We want to add an electric cylinder to the catalogue. The buyers are labs, engineering schools and small simulator shops, who put six of them under a motion platform or use one alone where they had an air cylinder. They need 200 mm of working stroke, 500 mm/s and a 65 kg payload per cylinder. Some frames are short of length and others are short of width, so I want two versions with as many common parts as possible, 500 of each a year. The short one: 600 mm at most with the rod fully home, thread included, within 105 x 230 mm across, 1,250 N continuous and 3,750 N peak. The slim one: any reasonable length, within a 110 mm square, 1,300 N and 3,900 N. Leads don't count in those sizes.

It has to bolt on where a size 63 ISO 15552 air cylinder goes: four M8 on a 56.5 mm square and a 45 mm centring diameter in front, M16 x 1.5 rod thread 32 mm long, rod shoulder 37 mm from the front face when fully home. The short one must also take the standard rear clevis, at full peak force both ways. It must hold its payload with the power off; the slim one may settle, but no faster than 30 mm/s. For each cylinder, buyers' cabinets have a 220 V drive for motors up to 750 W, and a 24 V supply. Indoor use, 0 to 50 °C, IP40, and no more than 12 kg each, so that one person can fit it.

Aim for 700 euros factory cost each, without the drive electronics. We have our own CNC mills, lathes, saws, a press and an assembly bench. Outside we can get sheet metal, welding, castings, forgings, plastic and rubber mouldings, extrusions, printing, grinding, heat treatment and coatings, plus the usual catalogue suppliers.

The designer's answer:

**What 750 W has to do**

The short version delivers 1,250 N at 500 mm/s, which is 625 W of the 750 W allowed. The drive train must therefore be at least 83% efficient. The payload weighs 65 x 9.81 = 638 N, about half the continuous thrust, and the rest is left for acceleration. The structure is sized for 3.9 kN along the rod. The short version must also take 3.75 kN through its rear face, in both directions.

**Screw and motor**

A trapezoidal screw is cheap and can hold its load. At about 40% efficiency, though, a 2.39 Nm motor gives only 2π x 0.4 x 2.39 / 0.010 = 600 N. A ball screw at 90% gives 1,350 N, less friction.

The lead follows from the speed. A 750 W servo runs at 3,000 rpm, or 50 turns a second, so 10 mm gives exactly 500 mm/s. A 5 mm lead stops at 250 mm/s, and a 20 mm lead halves the thrust. Peak torque is three times rated, 7.2 Nm, or 4,070 N before friction.

I take a bought 25 x 10 screw with a flanged nut. Rolled quality suits the price. With the nut fully forward, its front end is 310 mm ahead of the screw's bearings. Even as a free column of that length with a 22.6 mm root, the screw buckles only at about 68 kN.

**One cylinder, two places for the motor**

With the motor in line behind the screw, the unit is 713 mm long and misses the 600 mm limit. With the motor above the barrel it is 202 mm high and misses the 110 mm square. No single layout serves both frames, so one common cylinder takes two rear kits.

- **Inline:** a 40 mm jaw coupling rated at 17 Nm joins the shafts inside a turned housing. The torque is 7.2 Nm at most.
- **Folded:** a 1:1 toothed belt joins two shafts 106 mm apart. Two gears at that distance would each be 106 mm across, wider than the whole envelope. Three smaller gears would need lubrication and make noise.

**Barrel, rod and guidance**

The barrel is a 75 mm square extrusion in 6063-T6 with a 63 mm bore. The die forms the switch slots, the cores for the cap screws and two grooves inside, so only the ends and a grease port are machined. A round tube with tie rods would need separate switch rails and a separate guide against turning.

The rod is a stainless tube, 30 mm outside and 26 mm inside, so the screw runs within it. Its weakest section is the root of the M30 x 1 thread: 3,900 N / 119 mm² = 33 MPa. It slides in a PTFE-lined bush in the front cap. Two moulded acetal shells guide the piston, and their ribs run in the barrel's grooves and stop the rod from turning. Peak torque puts 7.2 / (2 x 0.0328) = 110 N on each rib. Play of 0.15 mm each way at that radius lets the rod twist about 0.26°.

**Carrying the thrust**

Thrust passes from rod to piston, nut, screw and a back-to-back pair of 7204 angular contact bearings in the rear cap. Each bearing is rated at about 13 kN dynamic, against a 3.9 kN peak. A threaded ring clamps the outer rings and a lock nut clamps the inner ones.

Four M8 screws hold each cap to the barrel and carry 975 N each at the peak. Their heads have M8 female threads, so the same four points form the ISO mounting pattern. The caps seat on four metal lands at each end of the barrel. The rubber gaskets round the lands only seal, and cannot relax the joint.

**Belt drive**

The pulleys have 32 teeth of 5 mm pitch, a pitch radius of 25.5 mm. Peak pull is 7.2 / 0.0255 = 282 N; a 20 mm belt bears 357 N.

The loop over both pulleys is 2 x 106 + 160 = 372 mm, and the belt is 380 mm. An eccentric roller takes up the difference. Sliding the motor instead would need slotted holes and give up its pilot. The 28.5 mm gap between motor and barrel leaves room for the roller's nut and a hex key. Each pulley is drawn onto a slit taper sleeve, which removes play at the key.

**A cover that carries a clevis**

The belt case sits where the rear clevis must bolt on, so it has to be structural. Its back is 16 mm thick at the clevis threads, with four posts standing on the belt plate. An M6 tie through each post carries 3,750 / 4 = 938 N, or at most 47 MPa on top of its preload.

Milled from solid, the cover starts as 2.5 kg of aluminium and most of it becomes chips. Pressure die casting needs a tool that 500 a year will hardly repay. Gravity die casting in A356 fits between them, and asks for draft, 3.8 mm walls and machining only on rim, posts and pad.

**Processes for the rest**

At 1,000 a year, caps, piston and pulleys are turned from 6061-T6. In each, the seats that must line up most closely are cut in one chucking. The belt plate is milled, with its three locating bores finished in one set-up. The gaskets are die cut.

**Ends of travel and loss of power**

A magnet on the piston trips two switches in the barrel slots. Beyond each lie 12 mm of overtravel and a polyurethane buffer. I estimate that from full speed the folded build stops in 9.5 mm and the inline one in 7.7 mm. If the drive is dead, the buffer takes an estimated 26 J. Over the 6.5 mm it gives, that averages 26 / 0.0065 = 4,000 N, already above 3.9 kN, and the peak is higher. Caps, screw, bearings and belt must still be worked out for that peak.

The payload drives the screw back with about 638 x 0.010 x 0.9 / 2π = 0.9 Nm. Both builds take the same motor, with a 3.2 Nm spring-applied 24 V brake. Without the brake the inline motor would be cheaper, 33 mm shorter and 0.7 kg lighter, but it would depend on a relay in the drive that shorts the motor phases when power fails. A drive without one, or a pulled power plug, would let the payload fall.

**Leads, assembly and service**

Power and encoder leads leave the motor's connectors, and the brake lead leaves the brake housing; all end in plugs. The switch leads lie in their slots. No cable enters the barrel.

The screw, nut, piston and rod go into the rear cap as one group. The barrel slides over them, and the front cap follows. On the folded build the belt is laid between the flanges of the motor's pulley, then the flangeless screw pulley slides into the slack loop. The roller is set and locked, and the cover goes on last. For a belt change, the screw pulley comes off before the belt. The payload must be propped or taken off first, because the brake then no longer holds the screw. The nut is greased through a plugged port under the barrel, with the rod 123 mm past the home switch's trip point.

**Check against the brief**

- Stroke: met, 200 mm between the switches' trip points, 224 mm between buffers.
- Speed: to be tested. The ratio gives 500 mm/s at 3,000 rpm, but the ball nut's maker must confirm that speed.
- Payload, 65 kg: met on thrust, 638 N against 1,250 N continuous. Screw life is to be confirmed for each duty.
- Thrust: to be tested. The continuous ratings leave 100 N for friction in the folded build and 50 N in the inline one.
- Short version: met as drawn, 537 mm long on its buffer, 549 mm at the home switch, and 93 x 202 mm across. The 51 mm left at the switch must still be shown to take the screw brake.
- Slim version: met, 82 x 96 mm across and 713 mm long.
- Front and rod interfaces: threads, bolt square and centring met, shoulder distance missed in normal use. The 37 mm holds only on the rear buffer; the rod stops at the home switch, at 49 mm. Can the buyers' frames take that? A rod 12 mm shorter, which the model doesn't have, would bring the shoulder to 25 mm on the buffer, inside the cap's 26 mm nose, so nose and wiper seat would have to be worked out anew.
- Rear clevis: pattern met; strength of the casting to be tested at 3,750 N both ways.
- Holding without power: short version missed as drawn: its brake holds 3.2 Nm against 0.9 Nm, but only through the belt, and a broken belt drops the payload. Slim version met, 3.2 Nm against 0.9 Nm with no belt between.
- Supply: met, one 750 W, 220 V motor each; the brakes and all the switches run on 24 V.
- Common parts: met, everything from rod end to rear cap is shared, and so is the motor; only the rear kits differ.
- Mass: slim version met on estimate, 10.2 kg against 12 kg. Short version not shown: its estimated 11.0 kg lacks the screw brake, and must be worked out again with it and then weighed.
- IP40 and 0 to 50 °C: to be tested. Servo motors are usually rated at 40 °C, so the maker must give the continuous torque at 50 °C.
- Cost: not costed. Quotes and shop hours must be added up against the 700 euros before release. The shared cylinder, extrusion, casting, rolled screw and stock motors serve it.

Weak spots: the brake sits ahead of the belt, so a broken belt drops the load. The folded build needs its brake on the screw, with a sensor that cuts the brake's current when the belt breaks; the drop before it grips, and its room within the 600 mm, must be worked out. The rod is poor at side load: at full stroke, 100 N across its thread puts about 310 N on the piston guides, so a leg needs a pivot at its mount and another at the rod end. The inline build has no rear mount, and as a leg it must pivot in a trunnion flange on its front cap.

**A payload that can still fall**

The model that follows doesn't have the screw brake with its belt sensor. That holds up the release of the folded build.

design.py (build123d, millimetres) builds the pieces and their assembly, and ends with product, the parts list, where each made piece names the folder of its shop programs. Its other words: bodies: what moves as one, the first standing still; joins: how the copies of a body hold; joints: a tree, each at 0 in the pose drawn; stops: copies that meet at the end of a range; couples: gears, screws, belts and cables; cables: drawn only; order: each copy with the way it comes from, and how far; show: about six seconds of the product at work; stands: false if it is held, hung or bolted down; mounted: what a wall, door or bench holds; part_of: the larger machine; yearly: how many are made in a year; spec: the ratings, loads, sizes and flows of such a product; drives: what moves each axis; tools: tool points with their payload; unit: two parts of one bought reducer or screw; tolerances: datums, sizes and fits that matter, by piece. Part 1 of 3:

FILE: design.py
"""Servo electric cylinder, size 63, stroke 200, in its folded and its inline build.

Each piece is built about its own Z, which lies along the rod and points to the rear; its X points to the far side and its Y up.
Stations (S_...) are measured along the rod from the front cap's face, with the rod on its rear buffer.
Turned outlines are lists of (diameter, z) or (diameter, z, chamfer).
"""
import math

from build123d import *


def circle_points(d, *angles):
    return [(d / 2 * math.cos(math.radians(a)), d / 2 * math.sin(math.radians(a))) for a in angles]


# ---- Fits and holes
SEAT_PLAY = 0.03  # off the shaft, at pilots and registers
RUN_PLAY = 0.04  # off the rod, in its bush
KEY_PRESS, RING_PRESS = 0.02, 0.012  # off the seat, for keys (P9) and for bearing rings that turn (N7)
EDGE = 0.5  # lead-in chamfer
DRILL_POINT = 118
PITCH = {3: 0.5, 4: 0.7, 5: 0.8, 6: 1, 8: 1.25, 10: 1.5}
TAP_DRILL = {3: 2.5, 4: 3.3, 5: 4.2, 6: 5, 8: 6.8, 10: 8.5}
CLEARANCE = {3: 3.4, 4: 4.5, 6: 6.6, 8: 9}

# ---- Body
BODY, BODY_R = 75, 8
BOLT_SQUARE = 56.5  # ISO 15552, size 63: four M8
FRONT_CAP_L, GASKET_T, BARREL_L, REAR_CAP_L = 32, 1, 350, 31
S_BARREL = FRONT_CAP_L + GASKET_T
S_REAR_CAP = S_BARREL + BARREL_L + GASKET_T
S_BACK = S_REAR_CAP + REAR_CAP_L
# From 500 mm/s with its payload, the folded build stops 9.5 past a limit switch and the inline one 7.7.
STROKE, OVERTRAVEL, LEAD = 200, 12, 10
FULL_TRAVEL = STROKE + 2 * OVERTRAVEL
BORE, GROOVE_W, GROOVE_TOP = 63, 8.3, 34.5  # bore with two grooves against turning
REGISTER_D, REGISTER_L, SPIGOT_L, GASKET_BORE = 63.5, 23, 6, 63.8
BARREL_TAP_L = 21
# The caps seat metal to metal on four lands at each end of the barrel; the gaskets lie round these and carry no load.
LAND_D, LAND_PLAY, GASKET_SHEET = 13, 0.4, 1.2
# With the rod 123 past home, a needle nozzle reaches the ball nut's nipple through a port in the middle of the barrel's underside.
GREASE_PORT_D, GREASE_PORT_Z, GREASE_PLUG_D, GREASE_PLUG_L = 7, BARREL_L / 2, 7.5, 2.5
# The sensor slots stand wide apart on one side and close on the other; the inline build carries the barrel end for end and the front cap turned over.
SLOT_PITCH = {-1: 27.5, 1: 18.5}
SLOT_W, SLOT_LIP, SLOT_R, SLOT_CENTRE, PROFILE_R = 5.5, 1.2, 3.5, 1.6, 0.4
SLOTS = [(side, way * pitch / 2) for side, pitch in SLOT_PITCH.items() for way in (-1, 1)]
BOLTS = [(i * BOLT_SQUARE / 2, j * BOLT_SQUARE / 2) for i, j in ((1, 1), (-1, 1), (-1, -1), (1, -1))]

# ---- Cap screw with female thread
SLEEVE_HEAD_D, SLEEVE_HEAD_L, SLEEVE_SHANK_L, SLEEVE_PLAIN_L = 12.5, 24, 25, 4
SLEEVE_HEX, SLEEVE_HEX_L, SLEEVE_TAP_L, SLEEVE_DRILL_L = 8.1, 4, 17, 19.5
CAP_CBORE_D, CAP_CBORE_L = 13.5, 25

# ---- Front cap
NOSE_D, NOSE_L, CENTRING_D, CENTRING_L = 44.5, 26, 44.9, 5  # ISO 15552 centring diameter, 45 d11
WIPER_D, WIPER_L, WIPER_MOUTH_D, WIPER_MOUTH_L, WIPER_LIP_L = 40, 5, 38, 4, 1.4  # the lip stays on the ground tube from buffer to buffer
S_WIPER = WIPER_MOUTH_L - NOSE_L
ROD_PASS_D, BUSH_D, BUSH_L, S_BUSH, CHAMBER_D = 31, 34, 30, -15, 35
# Each buffer gives 3.3 under the peak thrust, and 6.5 when it stops a coasting axis (26 J); metal meets after 7 in front and 9.7 behind.
BUFFER_L, FRONT_BUFFER_D, FRONT_BUFFER_BORE, REAR_BUFFER_D, REAR_BUFFER_BORE = 16, 45, 35, 40, 29
FRONT_RECESS_L, BULGE_D, BUFFER_SEAT_L = 9, 48.5, 3
S_FRONT_SPIGOT = FRONT_CAP_L + SPIGOT_L
S_FRONT_BUFFER = S_FRONT_SPIGOT - FRONT_RECESS_L
# The cylinder breathes through the large side port, which no flange or foot covers; the small one takes a hose, and is plugged.
S_PORT, PORTS = 23, {1: (5, 9), -1: (10, 12)}  # side, thread and its depth
VENTS, VENT_TAP_L = [(-12, -25), (12, 25)], 9  # the lower one takes a second, small breather, which a flange may cover; the upper one is plugged
FRONT_BLANK_BORE, REAR_BLANK_BORE = 28, 32  # as extruded

# ---- Rod
ROD_D, ROD_BORE = 30, 26
ROD_SHOULDER, ROD_THREAD_D, ROD_THREAD_PITCH, ROD_THREAD_L = 37, 16, 1.5, 32  # ISO 15552: WH, KK and A
ROD_NECK_D, ROD_NECK_L, FLATS_D, FLATS_L, FLATS_AF, COLLAR_L = 13.6, 3.5, 20, 8, 17, 2
PLUG_D, PLUG_L, PLUG_NECK_D, FINE_PITCH, FINE_RELIEF = 27, 14, 25.4, 1, 3  # M27 x 1
ROD_TAP_L, ROD_TAIL_L = 17, 19  # threads M27 x 1 and M30 x 1
S_ROD = -ROD_SHOULDER + FLATS_L + COLLAR_L
S_ROD_NUT = -57.5

# ---- Piston and ball nut (25 x 10, flange to DIN 69051)
NUT_D, NUT_BODY_L, NUT_FLANGE_D, NUT_FLANGE_L, NUT_FLATS, NUT_PCD = 40, 48, 62, 12, 48, 51
NUT_ANGLES, LUBE_ANGLE, LUBE_TAP_L, LUBE_D, NIPPLE_SUNK = (-45, 0, 45, 135, 180, 225), 22.5, 8, 3, 0.3
NUT_TURN = -90 - LUBE_ANGLE  # its lube hole looks down, toward the barrel's port
NUT_HOLES = circle_points(NUT_PCD, *[angle + NUT_TURN for angle in NUT_ANGLES])
PISTON_D, SOCKET_L, WEB_L, WEB_BORE, NUT_TAP_L, NUT_DRILL_L = 62, 17, 2, 27, 15, 18
PISTON_L = SOCKET_L + WEB_L + NUT_BODY_L + 1
PISTON_VENT_D, PISTON_VENT_PCD = 3, 36  # the air in the rod passes here, and not through the nut
PISTON_VENTS = circle_points(PISTON_VENT_PCD, 45, 135, 225, 315)
MAGNET_D, MAGNET_BORE, MAGNET_L, MAGNET_STEP_L = 60, 50, 5, 7
SHELL_D, SHELL_L, SHELL_EDGE_Y, SHELL_LEAD = 62.6, 36, 15, 0.8
RIB_W, RIB_TOP, RIB_NOSE_W, RIB_NOSE_L, RIB_GROOVE_W, RIB_GROOVE_L = 8, 34.1, 5, 4, 3, 28
WAIST_D, WAIST_Z, WAIST_L = 56.8, 10, SHELL_L + 0.4
PEG_D, PEG_L, PEG_PITCH, PEG_HOLE_D, PEG_HOLE_L = 4.1, 4, 22, 4, 5
S_PISTON = S_FRONT_BUFFER + BUFFER_L + FULL_TRAVEL
S_NUT = S_PISTON + PISTON_L
S_SHELL = S_PISTON + WAIST_Z + WAIST_L / 2
ROD_L = S_PISTON + SOCKET_L - S_ROD

# ---- Rear cap and fixed bearing (two 7204 B)
BEARING_BORE, BEARING_D, BEARING_W = 20, 47, 14
SEAL_D, SEAL_L, SEAL_STOP_D, SEAL_STOP_L, SPACER_D, SPACER_L, SPACER_BORE = 40, 5, 34, 4, 28, 10, BEARING_BORE + 0.03
S_REAR_BUFFER = S_NUT + NUT_FLANGE_L
S_SPACER = S_REAR_BUFFER + BUFFER_L
S_REAR_SPIGOT = S_SPACER - BUFFER_SEAT_L
S_BEARING = S_SPACER + SPACER_L
S_RETAINER = S_BEARING + 2 * BEARING_W
RETAINER_D, RETAINER_PITCH, RETAINER_L, RETAINER_BORE, RETAINER_NOSE_D, RETAINER_RELIEF = 50, 1.5, 12, 38, 46, 3.5
PIN_HOLE_D, PIN_HOLE_L, PIN_PCD = 3, 5, 43
KIT_PILOT_D, KIT_PILOT_L = 60, 3
LOCK_NUT_D, LOCK_NUT_L, LOCK_SCREW_Z = 32, 11, 7
S_LOCK_NUT = S_RETAINER + SPACER_L  # a second spacer brings the nut's set screws out of the cap
S_STUB = S_LOCK_NUT + LOCK_NUT_L + 1  # the shoulder that taper sleeve and coupling hub stop on

# ---- Ball screw and its tip support
SCREW_D, BALL_D, TIP_D, STUB_D = 25, 3.2, 12, 15
S_TIP, S_SUPPORT, SUPPORT_L, SUPPORT_D, S_STUB_END = 32, 36, 15, 25.7, 447
SUPPORT_BORE, SUPPORT_W, AIR_HOLE_D, AIR_PCD = TIP_D + 0.1, SUPPORT_L - 0.2, 3, 19
SUPPORT_HUB_D, SUPPORT_HUB_L = 15.5, 1  # a hub at each end keeps the air holes off the screw's shoulder and the circlip
CLIP_GROOVE_D, CLIP_T = 9, 1.1  # DIN 6799
SCREW_KEY_W, SCREW_KEY_L, SCREW_KEY_DEPTH, S_SCREW_KEY = 5, 14, 3, 434  # DIN 6885

# ---- Servo motors, 80 frame: pilot 70, four M6 on a 90 circle, shaft 19 x 35
MOTOR, MOTOR_FLAT, SCALLOP_R, MOTOR_FLANGE_T, MOTOR_FLANGE_R = 80, 51, 7, 8, 5
MOTOR_PILOT_D, MOTOR_PILOT_L, MOTOR_PCD, SHAFT_D, SHAFT_L, SHOULDER_L = 70, 3, 90, 19, 35, 4
MOTOR_KEY_W, MOTOR_KEY_L, MOTOR_KEY_DEPTH, MOTOR_KEY_Z = 6, 20, 3.5, -18.5
BAND_L, BRAKE_L = 7, 33
BAND_Z, HOOD_L = 80, 33
BRAKE_Z = BAND_Z + BAND_L
HOOD_Z = BRAKE_Z + BRAKE_L
POWER_BLOCK, ENCODER_BLOCK = (28, 13, 30), (24, 15, 23)  # width, height and length
POWER_BLOCK_Z = 54
NICHE_AT, NICHE_W, NICHE_L = (21, 36), 7, 5  # the motors' own screws lie in niches of the encoder covers
NICHES = [(NICHE_AT, 0), ((NICHE_AT[1], -NICHE_AT[0]), -90), ((-NICHE_AT[0], -NICHE_AT[1]), 180), ((-NICHE_AT[1], NICHE_AT[0]), 90)]
STATOR_D, STATOR_BORE, STATOR_Z, STATOR_L, COIL_END_L, AIR_GAP = 72, 43, 26, 42, 7, 0.6
MOTOR_BOLTS = circle_points(MOTOR_PCD, 45, 135, 225, 315)

# ---- Belt kit
CENTRES, AXIS_HEIGHT = 106, 41
CASE_W, CASE_H, CASE_L, CASE_R, CASE_EDGE_R, RIM_R = 90, 192, 43, 6, 3, 1.5
CASE_Y = CASE_H / 2 - AXIS_HEIGHT
CASE_WALL, CASE_BACK, CASE_DRAFT, CASE_INNER_DRAFT, CASE_INNER_R = 3.8, 3.3, 1.5, 1.5, 3
PLATE_W, PLATE_H, PLATE_T, PLATE_R, REBATE_PLAY, REBATE_R = 84, 186, 10, 4.5, 0.15, 4.2
COVER_SCREW_Y, COVER_SCREW_Z, COVER_TAP_L, COVER_DRILL_L = (-20.5, 39.5, 128.5), 4, 6.5, 8
KIT_CBORE_D, KIT_CBORE_L = 15, 4.6
# The cover's back takes an ISO 15552 clevis or swivel flange (four M8, 16 deep, which end clear of the belt); four posts and M6 ties lead the thrust into the plate.
MOUNT, MOUNT_R, MOUNT_RISE, MOUNT_T, MOUNT_BOSS_L, MOUNT_DRAFT, CAST_R = 70, 8, 7, 16, 3, 5, 1.5
MOUNT_SEAT_W, MOUNT_BEVEL, MOUNT_PLUG_SUNK = 60, 30, 1.5  # the pad's two sides slope toward the cover's edges
MOUNT_Z = CASE_L + MOUNT_RISE
POST_D, TIE_CBORE_D, TIE_Z = 12, 11, 36
TIES = [(i * 35, j * 12) for i in (-1, 1) for j in (-1, 1)]
POCKET_D, DOME_D, DOME_RISE = 51, 60, 3  # room for the sleeves' screws
DOME_Z = CASE_L + DOME_RISE
# HTD 5M belt drive, 1:1: the belt bears 357 N, and pulls 94 at rated and 282 at peak torque
TEETH, BELT_PITCH, BELT_TEETH, BELT_W, PITCH_LINE, BELT_BACK = 32, 5, 76, 20, 0.57, 1.1
PITCH_R = TEETH * BELT_PITCH / (2 * math.pi)
PULLEY_R = PITCH_R - PITCH_LINE
TOOTH_GAP_R, TOOTH_GAP_DEPTH, TOOTH_TIP_R, BELT_TOOTH_R = 1.6, 2.2, 0.45, 1.45
PULLEY_FLANGE_D, PULLEY_FLANGE_T, PULLEY_FACE, PULLEY_STEP_D, FLANGE_PRESS = 55, 1.5, BELT_W + 1, 45, 0.06
PULLEY_L = PULLEY_FACE + 2 * PULLEY_FLANGE_T
TAPER_D, TAPER, TAPER_GAP, TAPER_FLANGE_D, TAPER_FLANGE_T = 30, 1 / 10, 1, 45, 3.5
TAPER_TOP = PULLEY_L + TAPER_GAP + TAPER_FLANGE_T
SLIT_W, KEY_PLAY, KEY_ROOM, STOP_EDGE = 1.5, 0.03, 0.3, 0.2  # play and room are over the bought keys; the small chamfer leaves a face for the shoulder
DRAW_PCD, DRAW_TAP_L, DRAW_DRILL_L = 38, 9, 12
DRAW_HOLES, JACK_HOLES = circle_points(DRAW_PCD, 0, 120, 240), circle_points(DRAW_PCD, 90, 270)
S_PULLEY = S_STUB
S_BELT = S_PULLEY + (PULLEY_L - BELT_W) / 2
MOTOR_NOSE_L = S_PULLEY - S_BACK - SHOULDER_L  # the motor's sleeve reaches on to its shoulder, which sets the pulleys in line
# Belt tensioner: stud and nut stand between motor and barrel. Its roller clears the cover from a path of 379.2 to 383.4 at dead centre
STUD_AT, STUD_D, STUD_NOSE_L, STUD_HEX, STUD_HEX_L, STUD_PILOT_L = (-26, CENTRES / 2), 10, 11, 5, 4, 6
STUD_COLLAR_D, STUD_COLLAR_L, STUD_SHOULDER_D, STUD_SHOULDER_L, ECCENTRIC, STUD_TURN = 25, 2, 10.4, 1.5, 7, 60
STUD_TAP_L, STUD_DRILL_L, STUD_THREAD_Z, STUD_SEAT_D, STUD_SEAT_Z, STUD_CBORE_D = 9.5, 12, 2, 11, 4, 26
ROLLER_D, ROLLER_L, ROLLER_RIB_D, IDLER_BORE, IDLER_D, IDLER_W, IDLER_SPAN = 32, BELT_W + 2, 13.5, 8, 16, 5, BELT_W + 1
IDLER_AT = (STUD_AT[0] + ECCENTRIC * math.cos(math.radians(STUD_TURN)), STUD_AT[1] + ECCENTRIC * math.sin(math.radians(STUD_TURN)))
JOURNAL_Z = PLATE_T + STUD_SHOULDER_L
JOURNAL_D, JOURNAL_L = IDLER_BORE - 0.01, IDLER_SPAN + 0.2

# ---- Inline kit
HOUSING_D, HOUSING_L, HOUSING_FLANGE_T = 58, 50, 9
HOUSING_BORE, HUB_PILOT_D, HUB_PILOT_L, RECESS_L = 42, 44.5, 2.5, 3.5
HUB_L, PAD_D, PAD_ARC, ADAPTER, ADAPTER_T, ADAPTER_R = 16, 60, 110, 82, 10, 6
HUB_PCD, HUB_CBORE_D, HUB_CBORE_L, HUB_TAP_L, HUB_DRILL_L = 51, 7.5, 8, 9, 12
HUB_HOLES = circle_points(HUB_PCD, *range(0, 360, 60))
CLAMP_HOLE_X, CLAMP_HOLE_Z, CLAMP_TAP_L, CLAMP_DRILL_L = -16, 20.5, 5, 6.5  # M3 for a cable clamp
S_ADAPTER = S_BACK + HOUSING_L
S_INLINE_MOTOR = S_ADAPTER + HUB_L + ADAPTER_T
# A compact coupling whose clamp screws swing inside its diameter. One hub stops on the screw's shoulder, the other on a spacer at the motor's, and the spider floats 1.
COUPLING_D, COUPLING_HUB_L, COUPLING_GAP, JAW_L, JAW_LEAD, SPIDER_L, SPIDER_BORE = 40, 17, 16, 14, 1, 15, 22
PINCH_X, PINCH_Y, PINCH_Z = 13.5, 4, COUPLING_HUB_L / 2
S_HUB_SPACER = S_STUB + 2 * COUPLING_HUB_L + COUPLING_GAP
HUB_SPACER_D, HUB_SPACER_BORE, HUB_SPACER_L, HUB_SPACER_KEY_W = 30, SHAFT_D + 0.05, S_INLINE_MOTOR - SHOULDER_L - S_HUB_SPACER, MOTOR_KEY_W + 0.2

# ---- Limit switches in the far slots
SWITCH_L, SWITCH_PLAY, SWITCH_SCREW_Z, SWITCH_SCREW_SUNK = 28, 0.3, -10, 0.9
# A switch trips when the magnet is within reach of its middle. Each lies that far past its end of the stroke, and stays tripped up to the buffer.
SWITCH_REACH = 6.5  # at 2.5 mT
S_HOME_SWITCH = S_PISTON - OVERTRAVEL + MAGNET_STEP_L - MAGNET_L / 2 + SWITCH_REACH
S_END_SWITCH = S_HOME_SWITCH - STROKE - 2 * SWITCH_REACH

# ---- Where the two builds stand
FOLDED = Pos(0, 0, AXIS_HEIGHT) * Plane.YZ.location
INLINE = Pos(-245, 0, 330) * Plane.YZ.location
FOLDED_OUT = 15

# ---- Turned outlines, from the front end to the rear
FRONT_NOSE = [(WIPER_MOUTH_D, -NOSE_L), (NOSE_D, -NOSE_L, 0.8), (NOSE_D, -CENTRING_L - EDGE), (CENTRING_D, -CENTRING_L), (CENTRING_D, 0)]
FRONT_SPIGOT = [(REGISTER_D - SEAT_PLAY, FRONT_CAP_L), (REGISTER_D - SEAT_PLAY, S_FRONT_SPIGOT, EDGE), (BULGE_D, S_FRONT_SPIGOT)]
WIPER_SEAT = [(WIPER_MOUTH_D, -NOSE_L), (WIPER_MOUTH_D, S_WIPER), (WIPER_D, S_WIPER), (WIPER_D, S_WIPER + WIPER_L), (ROD_PASS_D, S_WIPER + WIPER_L)]
FRONT_BORE = [(ROD_PASS_D, S_WIPER + WIPER_L), (ROD_PASS_D, S_BUSH), (BUSH_D, S_BUSH), (BUSH_D, S_BUSH + BUSH_L), (CHAMBER_D, S_BUSH + BUSH_L + 1.5),
              (CHAMBER_D, S_FRONT_BUFFER), (FRONT_BUFFER_D, S_FRONT_BUFFER), (FRONT_BUFFER_D, S_FRONT_BUFFER + BUFFER_SEAT_L - 1), (BULGE_D, S_FRONT_BUFFER + BUFFER_SEAT_L + 1),
              (BULGE_D, S_FRONT_SPIGOT)]

REAR_SPIGOT = [(REAR_BUFFER_D, S_REAR_SPIGOT), (REGISTER_D - SEAT_PLAY, S_REAR_SPIGOT, 1), (REGISTER_D - SEAT_PLAY, S_REAR_CAP)]
REAR_PILOT = [(KIT_PILOT_D - SEAT_PLAY, S_BACK), (KIT_PILOT_D - SEAT_PLAY, S_BACK + KIT_PILOT_L, EDGE), (RETAINER_D, S_BACK + KIT_PILOT_L)]
REAR_BORE = [(REAR_BUFFER_D, S_REAR_SPIGOT), (REAR_BUFFER_D, S_SPACER), (SEAL_STOP_D, S_SPACER), (SEAL_STOP_D, S_SPACER + SEAL_STOP_L), (SEAL_D, S_SPACER + SEAL_STOP_L),
             (SEAL_D, S_BEARING, EDGE), (BEARING_D, S_BEARING), (BEARING_D, S_RETAINER - EDGE, EDGE), (RETAINER_D + 0.4, S_RETAINER - EDGE),
             (RETAINER_D + 0.4, S_RETAINER + RETAINER_RELIEF), (RETAINER_D, S_RETAINER + RETAINER_RELIEF), (RETAINER_D, S_BACK + KIT_PILOT_L)]

ROD_END_FRONT = [(0, -ROD_THREAD_L), (ROD_THREAD_D, -ROD_THREAD_L, 1.2), (ROD_THREAD_D, -ROD_NECK_L), (ROD_NECK_D, -ROD_NECK_L), (ROD_NECK_D, 0),
                 (FLATS_D, 0, EDGE), (FLATS_D, FLATS_L), (ROD_D - 0.1, FLATS_L, 0.8), (ROD_D - 0.1, FLATS_L + COLLAR_L)]
ROD_END_REAR = [(PLUG_NECK_D, FLATS_L + COLLAR_L), (PLUG_NECK_D, FLATS_L + COLLAR_L + FINE_RELIEF), (PLUG_D, FLATS_L + COLLAR_L + FINE_RELIEF),
                (PLUG_D, FLATS_L + COLLAR_L + PLUG_L, 0.8), (0, FLATS_L + COLLAR_L + PLUG_L)]

PISTON_OUTSIDE = [(ROD_D, 0), (MAGNET_BORE - 0.1, 0, EDGE), (MAGNET_BORE - 0.1, MAGNET_STEP_L), (PISTON_D, MAGNET_STEP_L, EDGE), (PISTON_D, WAIST_Z), (WAIST_D, WAIST_Z),
                  (WAIST_D, WAIST_Z + WAIST_L), (PISTON_D, WAIST_Z + WAIST_L), (PISTON_D, PISTON_L, EDGE), (NUT_D + 2 * EDGE, PISTON_L)]
PISTON_SOCKET = [(ROD_D, 0), (ROD_D, SOCKET_L - FINE_RELIEF), (ROD_D + 0.4, SOCKET_L - FINE_RELIEF), (ROD_D + 0.4, SOCKET_L), (WEB_BORE, SOCKET_L)]
PISTON_BORE = [(WEB_BORE, SOCKET_L), (WEB_BORE, SOCKET_L + WEB_L), (NUT_D, SOCKET_L + WEB_L), (NUT_D, PISTON_L - EDGE), (NUT_D + 2 * EDGE, PISTON_L)]

SUPPORT_FRONT = [(SUPPORT_HUB_D, 0), (SUPPORT_HUB_D, SUPPORT_HUB_L), (SUPPORT_D, SUPPORT_HUB_L, EDGE)]
SUPPORT_REAR = [(SUPPORT_D, SUPPORT_W - SUPPORT_HUB_L, EDGE), (SUPPORT_HUB_D, SUPPORT_W - SUPPORT_HUB_L), (SUPPORT_HUB_D, SUPPORT_W)]

RETAINER_OUTSIDE = [(RETAINER_BORE, 0), (RETAINER_NOSE_D, 0), (RETAINER_D, 2), (RETAINER_D, RETAINER_L, 1), (RETAINER_BORE, RETAINER_L)]

PULLEY_HUB = [(0, 0), (PULLEY_STEP_D + FLANGE_PRESS, 0, 0.3), (PULLEY_STEP_D + FLANGE_PRESS, PULLEY_L, 0.3), (0, PULLEY_L)]
FLANGE_OUTSIDE = [(PULLEY_FLANGE_D - 4, 0), (PULLEY_FLANGE_D, EDGE), (PULLEY_FLANGE_D, PULLEY_FLANGE_T)]
FLANGE_BORE = [(PULLEY_STEP_D + 2 * EDGE, 0), (PULLEY_STEP_D, EDGE), (PULLEY_STEP_D, PULLEY_FLANGE_T)]
PULLEY_BORE = [(TAPER_D - TAPER * PULLEY_L, 0), (TAPER_D, PULLEY_L)]
TAPER_OUTSIDE = [PULLEY_BORE[0], (TAPER_D + TAPER * TAPER_GAP, PULLEY_L + TAPER_GAP), (TAPER_FLANGE_D, PULLEY_L + TAPER_GAP), (TAPER_FLANGE_D, TAPER_TOP)]

STUD_OUTSIDE = [(0, -STUD_NOSE_L), (STUD_D, -STUD_NOSE_L, 1), (STUD_D, STUD_SEAT_Z - EDGE), (STUD_SEAT_D - SEAT_PLAY, STUD_SEAT_Z), (STUD_SEAT_D - SEAT_PLAY, PLATE_T - STUD_COLLAR_L),
                (STUD_COLLAR_D, PLATE_T - STUD_COLLAR_L), (STUD_COLLAR_D, PLATE_T)]
STUD_JOURNAL = [(STUD_SHOULDER_D, PLATE_T), (STUD_SHOULDER_D, JOURNAL_Z), (JOURNAL_D, JOURNAL_Z), (JOURNAL_D, JOURNAL_Z + JOURNAL_L, 0.3), (0, JOURNAL_Z + JOURNAL_L)]
ROLLER_SEAT_D, ROLLER_SEAT_L = IDLER_D - RING_PRESS, IDLER_W + (ROLLER_L - IDLER_SPAN) / 2

HOUSING_BORES = [(KIT_PILOT_D + 2 * EDGE, 0), (KIT_PILOT_D, EDGE), (KIT_PILOT_D, RECESS_L), (HOUSING_BORE, RECESS_L), (HOUSING_BORE, HOUSING_L - RECESS_L),
                 (HUB_PILOT_D, HOUSING_L - RECESS_L), (HUB_PILOT_D, HOUSING_L - 0.3), (HUB_PILOT_D + 0.6, HOUSING_L)]


# ---- Helpers
def chamfered(outline):
    """The outline with each chamfer written out as its two corners."""
    out = []
    for k, (d, z, *size) in enumerate(outline):
        for other in (outline[k - 1], outline[(k + 1) % len(outline)]) if size else ():
            run = math.hypot((other[0] - d) / 2, other[1] - z)
            out.append((d + (other[0] - d) * size[0] / run, z + (other[1] - z) * size[0] / run))
        if not size and (not out or out[-1] != (d, z)):
            out.append((d, z))
    return out


def section(outline):
    """Half section of a turned outline, to revolve about Z."""
    with BuildSketch(Plane.XZ) as sketch:
        Polygon(*[(d / 2, z) for d, z in chamfered(outline)], align=None)
    return sketch.sketch


def filled(outline):
    """The outline closed along the axis."""
    return [(0, outline[0][1]), *outline, (0, outline[-1][1])]


def ring_outline(bore, d, length, edge=0.0, z=0):
    corner = (edge,) if edge else ()
    return [(bore, z, *corner), (d, z, *corner), (d, z + length, *corner), (bore, z + length, *corner)]


def turned(outline):
    with BuildPart() as part:
        revolve(section(outline), Axis.Z)
    return part.part


def drilled(d, depth, thread=0, thread_depth=0):
    """What a drill, and a tap after it, take out below z = 0."""
    point = d / 2 / math.tan(math.radians(DRILL_POINT / 2))
    tapped = [(thread, 0), (thread, -thread_depth), (d, -thread_depth)] if thread else [(d, 0)]
    return turned([(0, 0), *tapped, (d, -depth), (0, -depth - point)])


def tapped(thread, thread_depth, depth):
    return drilled(TAP_DRILL[thread], depth, thread, thread_depth)


def facing(origin, normal):
    return Plane(origin, z_dir=normal).location


def body_outline(bore):
    with BuildSketch() as sketch:
        RectangleRounded(BODY, BODY, BODY_R)
        Circle(bore / 2, mode=Mode.SUBTRACT)
    return sketch.sketch


# ---- Cylinder
def sensor_slot(play=0.0):
    """A round-bottomed slot behind two lips, in a face at x = 0 that looks toward +X."""
    with BuildSketch() as sketch:
        with Locations((-SLOT_CENTRE, 0)):
            Circle(SLOT_R - play)
        with Locations((-SLOT_LIP, 0)):
            Rectangle(2 * SLOT_R, 2 * SLOT_R, align=(Align.MIN, Align.CENTER), mode=Mode.SUBTRACT)
            Rectangle(SLOT_LIP, SLOT_W - play, align=(Align.MIN, Align.CENTER))
    return sketch.sketch


def slotted_outline(bore):
    """Barrel and front cap have the same slots, so that a switch slides out at the front."""
    with BuildSketch() as sketch:
        add(body_outline(bore))
        with Locations(*[Pos(side * BODY / 2, y) * Rot(0, 0, 90 - 90 * side) for side, y in SLOTS]):
            add(sensor_slot(), mode=Mode.SUBTRACT)
    return sketch.sketch


def barrel_profile():
    with BuildSketch() as sketch:
        add(slotted_outline(BORE))
        RectangleRounded(GROOVE_W, 2 * GROOVE_TOP, PROFILE_R, mode=Mode.SUBTRACT)
        with Locations(*BOLTS):
            Circle(TAP_DRILL[8] / 2, mode=Mode.SUBTRACT)
    return sketch.sketch


def make_barrel():
    register = filled([(REGISTER_D + 2 * EDGE, 0), (REGISTER_D, -EDGE), (REGISTER_D, -REGISTER_L)])
    with BuildPart() as part:
        extrude(barrel_profile(), BARREL_L)
        for end in (facing((0, 0, 0), (0, 0, -1)), Pos(0, 0, BARREL_L)):
            with Locations(end):
                add(turned(register), mode=Mode.SUBTRACT)
                with Locations(*BOLTS):
                    Cylinder(LAND_D / 2, GASKET_T, align=(Align.CENTER, Align.CENTER, Align.MIN))
                with Locations(*[(x, y, GASKET_T) for x, y in BOLTS]):
                    Hole(8 / 2, GASKET_T + BARREL_TAP_L)
        with Locations(facing((0, -BODY / 2, GREASE_PORT_Z), (0, -1, 0))):
            Hole(GREASE_PORT_D / 2, BODY / 2 - GROOVE_TOP + 1)
    return part.part


def make_front_cap():
    with BuildPart() as part:
        extrude(slotted_outline(FRONT_BLANK_BORE), FRONT_CAP_L)
        revolve(section(filled(FRONT_NOSE)), Axis.Z)
        revolve(section(filled(FRONT_SPIGOT)), Axis.Z)
        revolve(section(filled(WIPER_SEAT + FRONT_BORE)), Axis.Z, mode=Mode.SUBTRACT)
        with Locations(*[facing((x, y, 0), (0, 0, -1)) for x, y in BOLTS]):
            add(turned(filled([(CAP_CBORE_D, 0), (CAP_CBORE_D, -CAP_CBORE_L), (CLEARANCE[8], -CAP_CBORE_L), (CLEARANCE[8], -FRONT_CAP_L)])), mode=Mode.SUBTRACT)
        with Locations(*[facing((x, y, 0), (0, 0, -1)) for x, y in VENTS]):
            add(tapped(6, VENT_TAP_L, S_FRONT_SPIGOT), mode=Mode.SUBTRACT)
        for side, (thread, depth) in PORTS.items():
            with Locations(facing((0, side * BODY / 2, S_PORT), (0, side, 0))):
                add(tapped(thread, depth, (BODY - CHAMBER_D) / 2 + 1), mode=Mode.SUBTRACT)
    return part.part


def make_rear_cap():
    """Built at its station."""
    with BuildPart() as part:
        extrude(Plane.XY.offset(S_REAR_CAP) * body_outline(REAR_BLANK_BORE), REAR_CAP_L)
        revolve(section(filled(REAR_SPIGOT)), Axis.Z)
        revolve(section(filled(REAR_PILOT)), Axis.Z)
        revolve(section(filled(REAR_BORE)), Axis.Z, mode=Mode.SUBTRACT)
        with Locations(*[(x, y, S_BACK) for x, y in BOLTS]):
            add(turned(filled([(CAP_CBORE_D, 0), (CAP_CBORE_D, -CAP_CBORE_L), (CLEARANCE[8], -CAP_CBORE_L), (CLEARANCE[8], -REAR_CAP_L)])), mode=Mode.SUBTRACT)
    return part.part


def gasket(slots):
    """Drawn as cut; between cap and barrel it is squeezed to the height of the lands."""
    with BuildPart() as part:
        with BuildSketch():
            add(body_outline(GASKET_BORE))
            for side, y in slots:
                with Locations((side * BODY / 2, y)):
                    SlotOverall(2 * (SLOT_CENTRE + SLOT_R), 2 * SLOT_R, mode=Mode.SUBTRACT)
            with Locations(*BOLTS):
                Circle((LAND_D + LAND_PLAY) / 2, mode=Mode.SUBTRACT)
        extrude(amount=GASKET_SHEET)
    return part.part


def make_cap_gasket():
    """The front one, which lets the slots run on."""
    return gasket(SLOTS)


def make_rear_gasket():
    """It closes the slots' rear ends."""
    return gasket([])


def make_cap_screw():
    with BuildPart() as part:
        revolve(section([(0, -SLEEVE_SHANK_L), (8, -SLEEVE_SHANK_L, 0.8), (8, 0), (SLEEVE_HEAD_D, 0, 0.3), (SLEEVE_HEAD_D, SLEEVE_HEAD_L, EDGE), (0, SLEEVE_HEAD_L)]), Axis.Z)
        with BuildSketch(Plane.XY.offset(SLEEVE_HEAD_L)):
            RegularPolygon(SLEEVE_HEX / 2, 6, major_radius=False)
        extrude(amount=-SLEEVE_HEX_L, mode=Mode.SUBTRACT)
        with Locations((0, 0, SLEEVE_HEAD_L)):
            add(tapped(8, SLEEVE_TAP_L, SLEEVE_DRILL_L), mode=Mode.SUBTRACT)
    return part.part


def make_rod():
    with BuildPart() as part:
        revolve(section([(PLUG_D, 0), (ROD_D - RUN_PLAY, 0, 0.3), (ROD_D - RUN_PLAY, ROD_L, 0.7), (ROD_BORE, ROD_L, 0.3), (ROD_BORE, ROD_TAP_L), (PLUG_D, ROD_TAP_L)]), Axis.Z)
    return part.part


def make_rod_end():
    with BuildPart() as part:
        revolve(section(ROD_END_FRONT + ROD_END_REAR), Axis.Z)
        with BuildSketch():
            with PolarLocations((FLATS_AF + FLATS_L) / 2, 4):
                Rectangle(FLATS_L, FLATS_D)
        extrude(amount=FLATS_L, mode=Mode.SUBTRACT)
    return part.part


def make_piston():
    with BuildPart() as part:
        revolve(section(filled(PISTON_OUTSIDE)), Axis.Z)
        revolve(section(filled(PISTON_SOCKET + PISTON_BORE)), Axis.Z, mode=Mode.SUBTRACT)
        with Locations(*[(x, y, PISTON_L) for x, y in NUT_HOLES]):
            add(tapped(6, NUT_TAP_L, NUT_DRILL_L), mode=Mode.SUBTRACT)
        with Locations(*[facing((0, side * WAIST_D / 2, WAIST_Z + (WAIST_L + way * PEG_PITCH) / 2), (0, side, 0)) for side in (-1, 1) for way in (-1, 1)]):
            add(drilled(PEG_HOLE_D, PEG_HOLE_L), mode=Mode.SUBTRACT)
        with Locations(*[facing((x, y, 0), (0, 0, -1)) for x, y in PISTON_VENTS]):
            Hole(PISTON_VENT_D / 2, SOCKET_L + WEB_L)
    return part.part


def make_guide_shell():
    """Pressed into the piston's waist by two pegs; its rib runs in the barrel's groove and carries grease. Its ends and the rib's noses lead it into the barrel."""
    end = SHELL_L / 2
    flank = [(RIB_NOSE_W / 2, -end), (RIB_W / 2, RIB_NOSE_L - end), (RIB_W / 2, end - RIB_NOSE_L), (RIB_NOSE_W / 2, end)]
    with BuildPart() as part:
        revolve(section([(WAIST_D, -end), (SHELL_D, -end, SHELL_LEAD), (SHELL_D, end, SHELL_LEAD), (WAIST_D, end)]), Axis.Z)
        split(bisect_by=Plane.ZX.offset(SHELL_EDGE_Y))
        with BuildSketch(Plane.XZ.offset(-RIB_TOP)):
            Polygon(*flank, *[(-x, -z) for x, z in flank], align=None)
        extrude(amount=RIB_TOP - WAIST_D / 2 - 1)
        with BuildSketch(Plane.XZ.offset(-RIB_TOP)):
            SlotOverall(RIB_GROOVE_L, RIB_GROOVE_W, rotation=90)
        extrude(amount=RIB_TOP - SHELL_D / 2, taper=3, mode=Mode.SUBTRACT)
        with BuildSketch(Plane.XZ.offset(-WAIST_D / 2)):
            with GridLocations(0, PEG_PITCH, 1, 2):
                Circle(PEG_D / 2)
        extrude(amount=PEG_L)
        chamfer([edge for edge in part.edges() if abs(edge.center().Y - WAIST_D / 2 + PEG_L) < 0.01 and edge.length < 4 * PEG_D and abs(edge.center().X) < PEG_D], EDGE)
    return part.part


def make_tip_support():
    with BuildPart() as part:
        revolve(section([(SUPPORT_BORE, 0, EDGE), *SUPPORT_FRONT, *SUPPORT_REAR, (SUPPORT_BORE, SUPPORT_W, EDGE)]), Axis.Z)
        with PolarLocations(AIR_PCD / 2, 4):
            Hole(AIR_HOLE_D / 2)
    return part.part


def make_bearing_spacer():
    with BuildPart() as part:
        revolve(section(ring_outline(SPACER_BORE, SPACER_D, SPACER_L, EDGE)), Axis.Z)
    return part.part


def make_bearing_retainer():
    with BuildPart() as part:
        revolve(section(RETAINER_OUTSIDE), Axis.Z)
        with Locations((0, 0, RETAINER_L)), PolarLocations(PIN_PCD / 2, 4):
            add(drilled(PIN_HOLE_D, PIN_HOLE_L), mode=Mode.SUBTRACT)
    return part.part


# ---- Belt kit
def make_belt_plate():
    with BuildPart() as part:
        with BuildSketch():
            with Locations((0, CASE_Y)):
                RectangleRounded(PLATE_W, PLATE_H, PLATE_R)
        extrude(amount=PLATE_T)
        for at, d in (((0, 0), KIT_PILOT_D), ((0, CENTRES), MOTOR_PILOT_D)):
            with Locations(at):
                add(turned(filled([(d + 2 * EDGE, 0), (d, EDGE), (d, PLATE_T)])), mode=Mode.SUBTRACT)
        with Locations((*STUD_AT, PLATE_T)):
            CounterBoreHole(STUD_SEAT_D / 2, STUD_CBORE_D / 2, STUD_COLLAR_L)
        with Locations(*[(x, y, PLATE_T) for x, y in BOLTS]):
            CounterBoreHole(CLEARANCE[8] / 2, KIT_CBORE_D / 2, KIT_CBORE_L)
        with Locations(*[(x, y + CENTRES) for x, y in MOTOR_BOLTS], *TIES):
            Hole(6 / 2)
        with Locations(*[facing((side * PLATE_W / 2, y, COVER_SCREW_Z), (side, 0, 0)) for side in (-1, 1) for y in COVER_SCREW_Y]):
            add(tapped(3, COVER_TAP_L, COVER_DRILL_L), mode=Mode.SUBTRACT)
    return part.part


def cover_body(wall=0.0, back=0.0, draft=CASE_DRAFT, corner=CASE_R, edge=CASE_EDGE_R):
    """The cover's outside, or with a wall the room in it."""
    with BuildPart() as part:
        with BuildSketch():
            with Locations((0, CASE_Y)):
                RectangleRounded(CASE_W - 2 * wall, CASE_H - 2 * wall, corner)
        extrude(amount=CASE_L - back, taper=draft)
        fillet(part.edges().group_by(Axis.Z)[-1], edge)
    return part.part


def cover_outside(stock=0.0):
    """With the mounting pad and its centring boss, and a low dome over the motor's pulley; stock is what the casting has more."""
    with BuildPart() as part:
        add(cover_body())
        with BuildSketch(Plane.XY.offset(CASE_L)):
            RectangleRounded(MOUNT, MOUNT, MOUNT_R)
        extrude(amount=MOUNT_RISE + stock, taper=MOUNT_DRAFT)
        fillet(part.faces().filter_by(Plane.XY).sort_by(Axis.Z)[1].inner_wires()[0].edges(), CAST_R)
        for side in (-1, 1):
            split(bisect_by=Plane(Pos(side * MOUNT_SEAT_W / 2, 0, MOUNT_Z) * Rot(0, side * MOUNT_BEVEL, 0)), keep=Keep.BOTTOM)
        revolve(section(filled([(CENTRING_D + 6 * stock, MOUNT_Z), (CENTRING_D + stock, MOUNT_Z + MOUNT_BOSS_L + stock)])), Axis.Z)
        with Locations((0, CENTRES)):
            add(turned(filled([(DOME_D, CASE_L), (DOME_D - 2 * DOME_RISE, DOME_Z)])))
    return part.part


def cover_room(stock=0.0):
    """Less the thick back of the mounting and the four posts, which stand on the plate; a pocket lies over each sleeve."""
    floor, foot = MOUNT_Z - MOUNT_T, PLATE_T - stock
    with BuildPart() as part:
        add(cover_body(CASE_WALL, CASE_BACK, CASE_INNER_DRAFT, CASE_INNER_R + 1, CASE_INNER_R - 0.5))
        with BuildSketch(Plane.YZ):
            Polygon((-CASE_W, floor), (MOUNT / 2, floor), (MOUNT / 2 + MOUNT_T, MOUNT_Z), (-CASE_W, MOUNT_Z), align=None)
        extrude(amount=CASE_W, both=True, mode=Mode.SUBTRACT)
        with BuildSketch(Plane.XY.offset(foot)):
            with Locations(*[(x + math.copysign(POST_D / 2, x), y) for x, y in TIES]):
                SlotCenterToCenter(POST_D, POST_D)
        extrude(amount=floor - foot + 1, taper=-CASE_INNER_DRAFT, mode=Mode.SUBTRACT)
        roots = [edge for edge in part.edges(Select.NEW) if edge.bounding_box().size.Z > POST_D]
        fillet(roots + part.edges().filter_by_position(Axis.Z, floor - 0.01, floor + 0.01).filter_by_position(Axis.Y, -CASE_W, MOUNT / 2 - 1), CAST_R)
        with Locations((0, 0), (0, CENTRES)):
            add(turned([(0, floor - 1), (POCKET_D + 2, floor - 1), (POCKET_D, DOME_Z - CASE_BACK, 1), (0, DOME_Z - CASE_BACK)]))
    return part.part


def make_belt_cover():
    with BuildPart() as part:
        add(cover_outside())
        fillet(part.edges().group_by(Axis.Z)[0], RIM_R)
        add(cover_room(), mode=Mode.SUBTRACT)
        with BuildSketch():
            with Locations((0, CASE_Y)):
                RectangleRounded(PLATE_W + 2 * REBATE_PLAY, PLATE_H + 2 * REBATE_PLAY, REBATE_R)
        extrude(amount=PLATE_T, mode=Mode.SUBTRACT)
        with Locations(*[facing((side * CASE_W / 2, y, COVER_SCREW_Z), (side, 0, 0)) for side in (-1, 1) for y in COVER_SCREW_Y]):
            Hole(CLEARANCE[3] / 2, CASE_WALL + 1)
        with Locations(*[(x, y, MOUNT_Z) for x, y in BOLTS]):
            Hole(8 / 2, MOUNT_T)
        with Locations(*[(x, y, MOUNT_Z) for x, y in TIES]):
            CounterBoreHole(CLEARANCE[6] / 2, TIE_CBORE_D / 2, MOUNT_Z - TIE_Z, MOUNT_Z - PLATE_T)
    return part.part


def pulley_teeth():
    with BuildSketch() as sketch:
        Circle(PULLEY_R)
        with PolarLocations(PULLEY_R - TOOTH_GAP_DEPTH + 2 * TOOTH_GAP_R, TEETH):
            SlotOverall(4 * TOOTH_GAP_R, 2 * TOOTH_GAP_R, mode=Mode.SUBTRACT)
        fillet([v for v in sketch.vertices() if math.hypot(v.X, v.Y) > PULLEY_R - 0.01], TOOTH_TIP_R)
    return sketch.sketch


def make_pulley():
    """With a seat for a flange at each end; only the motor's pulley takes flanges."""
    with BuildPart() as part:
        revolve(section(PULLEY_HUB), Axis.Z)
        extrude(Plane.XY.offset(PULLEY_FLANGE_T) * pulley_teeth(), PULLEY_FACE)
        revolve(section(filled(PULLEY_BORE)), Axis.Z, mode=Mode.SUBTRACT)
        with Locations(*[(x, y, PULLEY_L) for x, y in DRAW_HOLES]):
            add(tapped(4, DRAW_TAP_L, DRAW_DRILL_L), mode=Mode.SUBTRACT)
    return part.part


def make_pulley_flange():
    with BuildPart() as part:
        revolve(section(FLANGE_OUTSIDE + FLANGE_BORE[::-1]), Axis.Z)
    return part.part


def keyway_top(shaft_d, key_w, key_depth):
    """From the axis to the roof of a hub's keyway."""
    return shaft_d / 2 - key_depth + key_w + KEY_ROOM


def taper_outline(nose):
    """A sleeve's outside, with a plain nose of that length before the taper."""
    d = TAPER_OUTSIDE[0][0]
    return [(d - 2 * EDGE, -nose), (d, EDGE - nose), *TAPER_OUTSIDE] if nose else [(d - 2 * EDGE, 0), (d + TAPER * EDGE, EDGE), *TAPER_OUTSIDE[1:]]


def taper_sleeve(shaft_d, key_w, key_depth, nose=0):
    """It slides on to the shaft's shoulder. Three screws then draw the pulley over it, which closes the open slit opposite the keyway; two tapped holes jack it out."""
    with BuildPart() as part:
        revolve(section([(shaft_d, -nose, STOP_EDGE), *taper_outline(nose), (shaft_d, TAPER_TOP)]), Axis.Z)
        with BuildSketch(Plane.XY.offset(-nose)):
            Rectangle(keyway_top(shaft_d, key_w, key_depth), key_w + KEY_PLAY, align=(Align.MIN, Align.CENTER))
            Rectangle(TAPER_FLANGE_D, SLIT_W, align=(Align.MAX, Align.CENTER))
        extrude(amount=nose + TAPER_TOP, mode=Mode.SUBTRACT)
        with Locations(*[(x, y, TAPER_TOP) for x, y in DRAW_HOLES]):
            Hole(CLEARANCE[4] / 2, TAPER_FLANGE_T)
        with Locations(*[(x, y, TAPER_TOP) for x, y in JACK_HOLES]):
            Hole(4 / 2, TAPER_FLANGE_T)
    return part.part


def make_screw_taper_sleeve():
    return taper_sleeve(STUB_D, SCREW_KEY_W, SCREW_KEY_DEPTH)


def make_motor_taper_sleeve():
    return taper_sleeve(SHAFT_D, MOTOR_KEY_W, MOTOR_KEY_DEPTH, MOTOR_NOSE_L)


def make_tensioner_stud():
    with BuildPart() as part:
        revolve(section([*STUD_OUTSIDE, (0, PLATE_T)]), Axis.Z)
        with Locations((ECCENTRIC, 0)):
            add(turned([(0, PLATE_T), *STUD_JOURNAL]))
        with Locations((ECCENTRIC, 0, JOURNAL_Z + JOURNAL_L)):
            add(tapped(5, STUD_TAP_L, STUD_DRILL_L), mode=Mode.SUBTRACT)
        with Locations(facing((0, 0, -STUD_NOSE_L), (0, 0, -1))):
            add(drilled(STUD_HEX + 0.1, STUD_PILOT_L), mode=Mode.SUBTRACT)
        with BuildSketch(Plane.XY.offset(-STUD_NOSE_L)):
            RegularPolygon(STUD_HEX / 2, 6, major_radius=False)
        extrude(amount=STUD_HEX_L, mode=Mode.SUBTRACT)
    return part.part


def make_tensioner_roller():
    with BuildPart() as part:
        revolve(section([(ROLLER_SEAT_D, 0, 0.3), (ROLLER_D, 0, EDGE), (ROLLER_D, ROLLER_L, EDGE), (ROLLER_SEAT_D, ROLLER_L, 0.3), (ROLLER_SEAT_D, ROLLER_L - ROLLER_SEAT_L),
                         (ROLLER_RIB_D, ROLLER_L - ROLLER_SEAT_L), (ROLLER_RIB_D, ROLLER_SEAT_L), (ROLLER_SEAT_D, ROLLER_SEAT_L)]), Axis.Z)
    return part.part


# ---- Inline kit
def make_coupling_housing():
    with BuildPart() as part:
        extrude(body_outline(REAR_BLANK_BORE), HOUSING_FLANGE_T)
        fillet(part.faces().sort_by(Axis.Z)[-1].outer_wire().edges(), RIM_R)
        revolve(section(filled([(HOUSING_D, HOUSING_FLANGE_T), (HOUSING_D, HOUSING_L, 0.3), (HUB_PILOT_D, HOUSING_L)])), Axis.Z)
        revolve(section(filled(HOUSING_BORES)), Axis.Z, mode=Mode.SUBTRACT)
        with Locations(*[(x, y, HOUSING_FLANGE_T) for x, y in BOLTS]):
            CounterBoreHole(CLEARANCE[8] / 2, KIT_CBORE_D / 2, KIT_CBORE_L)
        with Locations(*[(x, y, HOUSING_L) for x, y in HUB_HOLES]):
            add(tapped(4, HUB_TAP_L, HUB_DRILL_L), mode=Mode.SUBTRACT)
    return part.part

def hub_outline():
    """The motor flange's hub, with a low pad on each side."""
    with BuildSketch() as sketch:
        Circle(PAD_D / 2)
        Rectangle(PAD_D, PAD_D * math.sin(math.radians(PAD_ARC / 2)), mode=Mode.INTERSECT)
        Circle(HOUSING_D / 2)
        fillet([v for v in sketch.vertices() if abs(math.hypot(v.X, v.Y) - HOUSING_D / 2) < 0.01], 4.2)
    return sketch.sketch


def make_motor_adapter():
    top = HUB_L + ADAPTER_T
    with BuildPart() as part:
        extrude(hub_outline(), HUB_L)
        with BuildSketch(Plane.XY.offset(HUB_L)):
            RectangleRounded(ADAPTER, ADAPTER, ADAPTER_R)
        extrude(amount=ADAPTER_T)
        revolve(section(filled([(HOUSING_BORE, -HUB_PILOT_L), (HUB_PILOT_D - SEAT_PLAY, -HUB_PILOT_L, 0.3), (HUB_PILOT_D - SEAT_PLAY, 0)])), Axis.Z)
        revolve(section(filled([(HOUSING_BORE, -HUB_PILOT_L), (HOUSING_BORE, top - RECESS_L, 0.3), (MOTOR_PILOT_D, top - RECESS_L), (MOTOR_PILOT_D, top - EDGE), (MOTOR_PILOT_D + 2 * EDGE, top)])), Axis.Z, mode=Mode.SUBTRACT)
        with Locations(*[(x, y, top) for x, y in HUB_HOLES]):
            CounterBoreHole(CLEARANCE[4] / 2, HUB_CBORE_D / 2, HUB_CBORE_L)
        with Locations(*MOTOR_BOLTS):
            Hole(6 / 2)
        with Locations(facing((CLAMP_HOLE_X, ADAPTER / 2, CLAMP_HOLE_Z), (0, 1, 0))):
            add(tapped(3, CLAMP_TAP_L, CLAMP_DRILL_L), mode=Mode.SUBTRACT)
    return part.part


def make_hub_spacer():
    """It slides over the motor's key to the shaft's shoulder, and the coupling hub stops on it."""
    with BuildPart() as part:
        revolve(section(ring_outline(HUB_SPACER_BORE, HUB_SPACER_D, HUB_SPACER_L, STOP_EDGE)), Axis.Z)
        Box(keyway_top(SHAFT_D, MOTOR_KEY_W, MOTOR_KEY_DEPTH), HUB_SPACER_KEY_W, HUB_SPACER_L, align=(Align.MIN, Align.CENTER, Align.MIN), mode=Mode.SUBTRACT)
    return part.part


# ---- Bought: screw, bearings, seals
def keyway(width, length, depth, shaft_d, z):
    """Sketch on the floor of a keyway that opens toward +Y."""
    with BuildSketch(Plane((0, shaft_d / 2 - depth, z), x_dir=(0, 0, 1), z_dir=(0, 1, 0))) as sketch:
        SlotOverall(length, width)
    return sketch.sketch


def key(width, length, depth, shaft_d):
    with BuildPart() as part:
        extrude(keyway(width, length, depth, shaft_d, 0), width)
    return part.part


def make_ball_screw():
    start, groove = S_SUPPORT + SUPPORT_L, S_SUPPORT - CLIP_T - 0.05
    with BuildPart() as track:
        with BuildLine() as helix:
            Helix(LEAD, LEAD, SCREW_D / 2 + 0.4)
        with BuildSketch(Plane.XZ):
            with Locations((SCREW_D / 2 + 0.4, 0)):
                Circle(BALL_D / 2)
        sweep(path=helix.line, is_frenet=True)
    with BuildPart() as part:
        revolve(section([(0, S_TIP), (TIP_D, S_TIP, EDGE), (TIP_D, groove), (CLIP_GROOVE_D, groove), (CLIP_GROOVE_D, S_SUPPORT), (TIP_D, S_SUPPORT), (TIP_D, start),
                         (SCREW_D, start, EDGE), (SCREW_D, S_SPACER), (BEARING_BORE, S_SPACER), (BEARING_BORE, S_STUB, 0.7), (STUB_D, S_STUB), (STUB_D, S_STUB_END, EDGE), (0, S_STUB_END)]), Axis.Z)
        with Locations(*[Pos(0, 0, z) * Rot(0, 0, 45) for z in range(start + 4, S_SPACER - LEAD - 3, LEAD)]):
            add(track.part, mode=Mode.SUBTRACT)
        extrude(keyway(SCREW_KEY_W - KEY_PRESS, SCREW_KEY_L, SCREW_KEY_DEPTH, STUB_D, S_SCREW_KEY), SCREW_KEY_W, mode=Mode.SUBTRACT)
    return part.part


def lube_hole(sunk=0.0):
    """On the rim of the nut's flange, looking outward."""
    return Rot(0, 0, LUBE_ANGLE) * facing((NUT_FLANGE_D / 2 - sunk, 0, NUT_FLANGE_L / 2), (1, 0, 0))


def make_ball_nut():
    # its balls, returns and wipers are left out
    with BuildPart() as part:
        with BuildSketch():
            Circle(NUT_FLANGE_D / 2)
            Rectangle(NUT_FLANGE_D, NUT_FLATS, mode=Mode.INTERSECT)
            with Locations(*circle_points(NUT_PCD, *NUT_ANGLES)):
                Circle(CLEARANCE[6] / 2, mode=Mode.SUBTRACT)
        extrude(amount=NUT_FLANGE_L)
        revolve(section([(0, -NUT_BODY_L), (NUT_D - SEAT_PLAY, -NUT_BODY_L, 1), (NUT_D - SEAT_PLAY, 0), (0, 0)]), Axis.Z)
        Hole(SCREW_D / 2 + 0.05)
        with Locations(lube_hole()):
            add(drilled(LUBE_D, (NUT_FLANGE_D - SCREW_D) / 2 + 1, 6, LUBE_TAP_L), mode=Mode.SUBTRACT)
    return part.part


def bearing_rings(bore, d, width):
    # two plain rings, without balls, cage and seals
    middle = bore + (d - bore) * 0.35
    return turned(ring_outline(bore, middle - 0.2, width, 0.3)), turned(ring_outline(middle + 0.2, d, width, 0.3))


def make_lock_nut():
    with BuildPart() as part:
        revolve(section([(BEARING_BORE, 0), (SPACER_D, 0), (LOCK_NUT_D, 2), (LOCK_NUT_D, LOCK_NUT_L, EDGE), (BEARING_BORE, LOCK_NUT_L)]), Axis.Z)
        with Locations((0, 0, LOCK_NUT_L)), PolarLocations(LOCK_NUT_D / 2, 4, 45):
            Box(4, 4, 2 * LOCK_NUT_L, mode=Mode.SUBTRACT)
        with Locations(facing((0, 0, LOCK_SCREW_Z), (1, 0, 0))):
            Hole(4 / 2)
    return part.part


def make_wiper():
    return turned([(ROD_D - 0.4, -WIPER_LIP_L), (ROD_D + 2, -WIPER_LIP_L), (ROD_D + 4, -0.8), (WIPER_MOUTH_D, -0.8), (WIPER_MOUTH_D, 0),
                   (WIPER_D, 0), (WIPER_D, WIPER_L), (ROD_D + 1, WIPER_L), (ROD_D + 1, 1)])


def lip_seal(shaft_d, d, length):
    return turned([(shaft_d + 2, 0), (d, 0, EDGE), (d, length), (d - 3, length), (d - 3, 2), (shaft_d + 4, 2), (shaft_d + 4, length - 1), (shaft_d + 1, length - 1), (shaft_d - 0.2, length - 2)])


def belt_path(offset=0.0):
    """The belt's pitch line, or a line that far outside it: over both pulleys, with the roller on the back of the near strand."""
    r, roller = PITCH_R + offset, ROLLER_D / 2 + BELT_BACK - offset
    idler, wheels, touches = Vector(*IDLER_AT), (Vector(0, 0), Vector(0, CENTRES)), []
    for wheel, way in zip(wheels, (1, -1)):
        normal = (idler - wheel).normalized().rotate(Axis.Z, way * math.degrees(math.acos((r + roller) / (idler - wheel).length)))
        touches.append((wheel + normal * r, idler - normal * roller))
    with BuildLine() as path:
        Line((r, 0), (r, CENTRES))
        ThreePointArc((r, CENTRES), (0, CENTRES + r), touches[1][0])
        Line(*touches[1])
        ThreePointArc(touches[1][1], idler + Vector(roller, 0), touches[0][1])
        Line(*touches[0][::-1])
        ThreePointArc(touches[0][0], (0, -r), (r, 0))
    return path.wire()


def make_belt():
    # the HTD teeth are drawn as plain rounds
    tooth_line, pitch_line = PITCH_LINE + TOOTH_GAP_DEPTH - TOOTH_GAP_R, belt_path()
    with BuildPart() as part:
        with BuildSketch():
            add(Face(belt_path(BELT_BACK)))
            add(Face(belt_path(-PITCH_LINE)), mode=Mode.SUBTRACT)
            with Locations(*[pitch_line @ (k / BELT_TEETH) + (pitch_line % (k / BELT_TEETH)).rotate(Axis.Z, 90) * tooth_line for k in range(BELT_TEETH)]):
                Circle(BELT_TOOTH_R)
        extrude(amount=BELT_W, dir=(0, 0, 1))
    return part.part


# ---- Bought: fasteners
HEADS = {"ISO4762": {4: (7, 4, 3), 5: (8.5, 5, 4), 6: (10, 6, 5)}, "ISO7380": {3: (5.7, 1.65, 2), 4: (7.6, 2.2, 2.5), 5: (9.5, 2.75, 3), 6: (10.5, 3.3, 4), 8: (14, 4.4, 5)}}  # across, high, key


def socket_screw(standard, d, length):
    across, high, hexagon = HEADS[standard][d]
    with BuildPart() as part:
        with BuildSketch(Plane.XZ):
            with BuildLine():
                Polyline((0, high), (0, -length), (0.38 * d, -length), (d / 2, 0.12 * d - length), (d / 2, 0), (across / 2, 0))
                if standard == "ISO7380":
                    Line((across / 2, 0), (across / 2, 0.15 * high))
                    RadiusArc((across / 2, 0.15 * high), (0.6 * hexagon, high), -0.62 * across)
                    Line((0.6 * hexagon, high), (0, high))
                else:
                    Polyline((across / 2, 0), (across / 2, 0.9 * high), (0.45 * across, high), (0, high))
            make_face()
        revolve(axis=Axis.Z)
        with BuildSketch(Plane.XY.offset(high)):
            RegularPolygon(hexagon / 2, 6, major_radius=False)
        extrude(amount=-0.55 * high, mode=Mode.SUBTRACT)
    return part.part


def set_screw(d, length):
    with BuildPart() as part:
        revolve(section([(0, -length), (d, -length, min(0.12 * d, 0.6)), (d, 0), (0, 0)]), Axis.Z)
        with BuildSketch():
            RegularPolygon(d / 4, 6, major_radius=False)
        extrude(amount=-0.39 * length, mode=Mode.SUBTRACT)
    return part.part


def hex_nut(d, flats, high, crown=0.0):
    corners, cone = flats / math.cos(math.radians(30)), 0.06 * flats
    with BuildPart() as part:
        with BuildSketch():
            RegularPolygon(flats / 2, 6, major_radius=False)
        extrude(amount=high)
        revolve(section([(d, 0), (flats, 0), (corners + 0.1, cone), (corners + 0.1, high - cone), (flats, high), (d, high)]), Axis.Z, mode=Mode.INTERSECT)
        if crown:
            revolve(section([(d, high), (flats - 0.5, high), (flats - 0.5, high + crown, 1), (d, high + crown)]), Axis.Z)
    return part.part
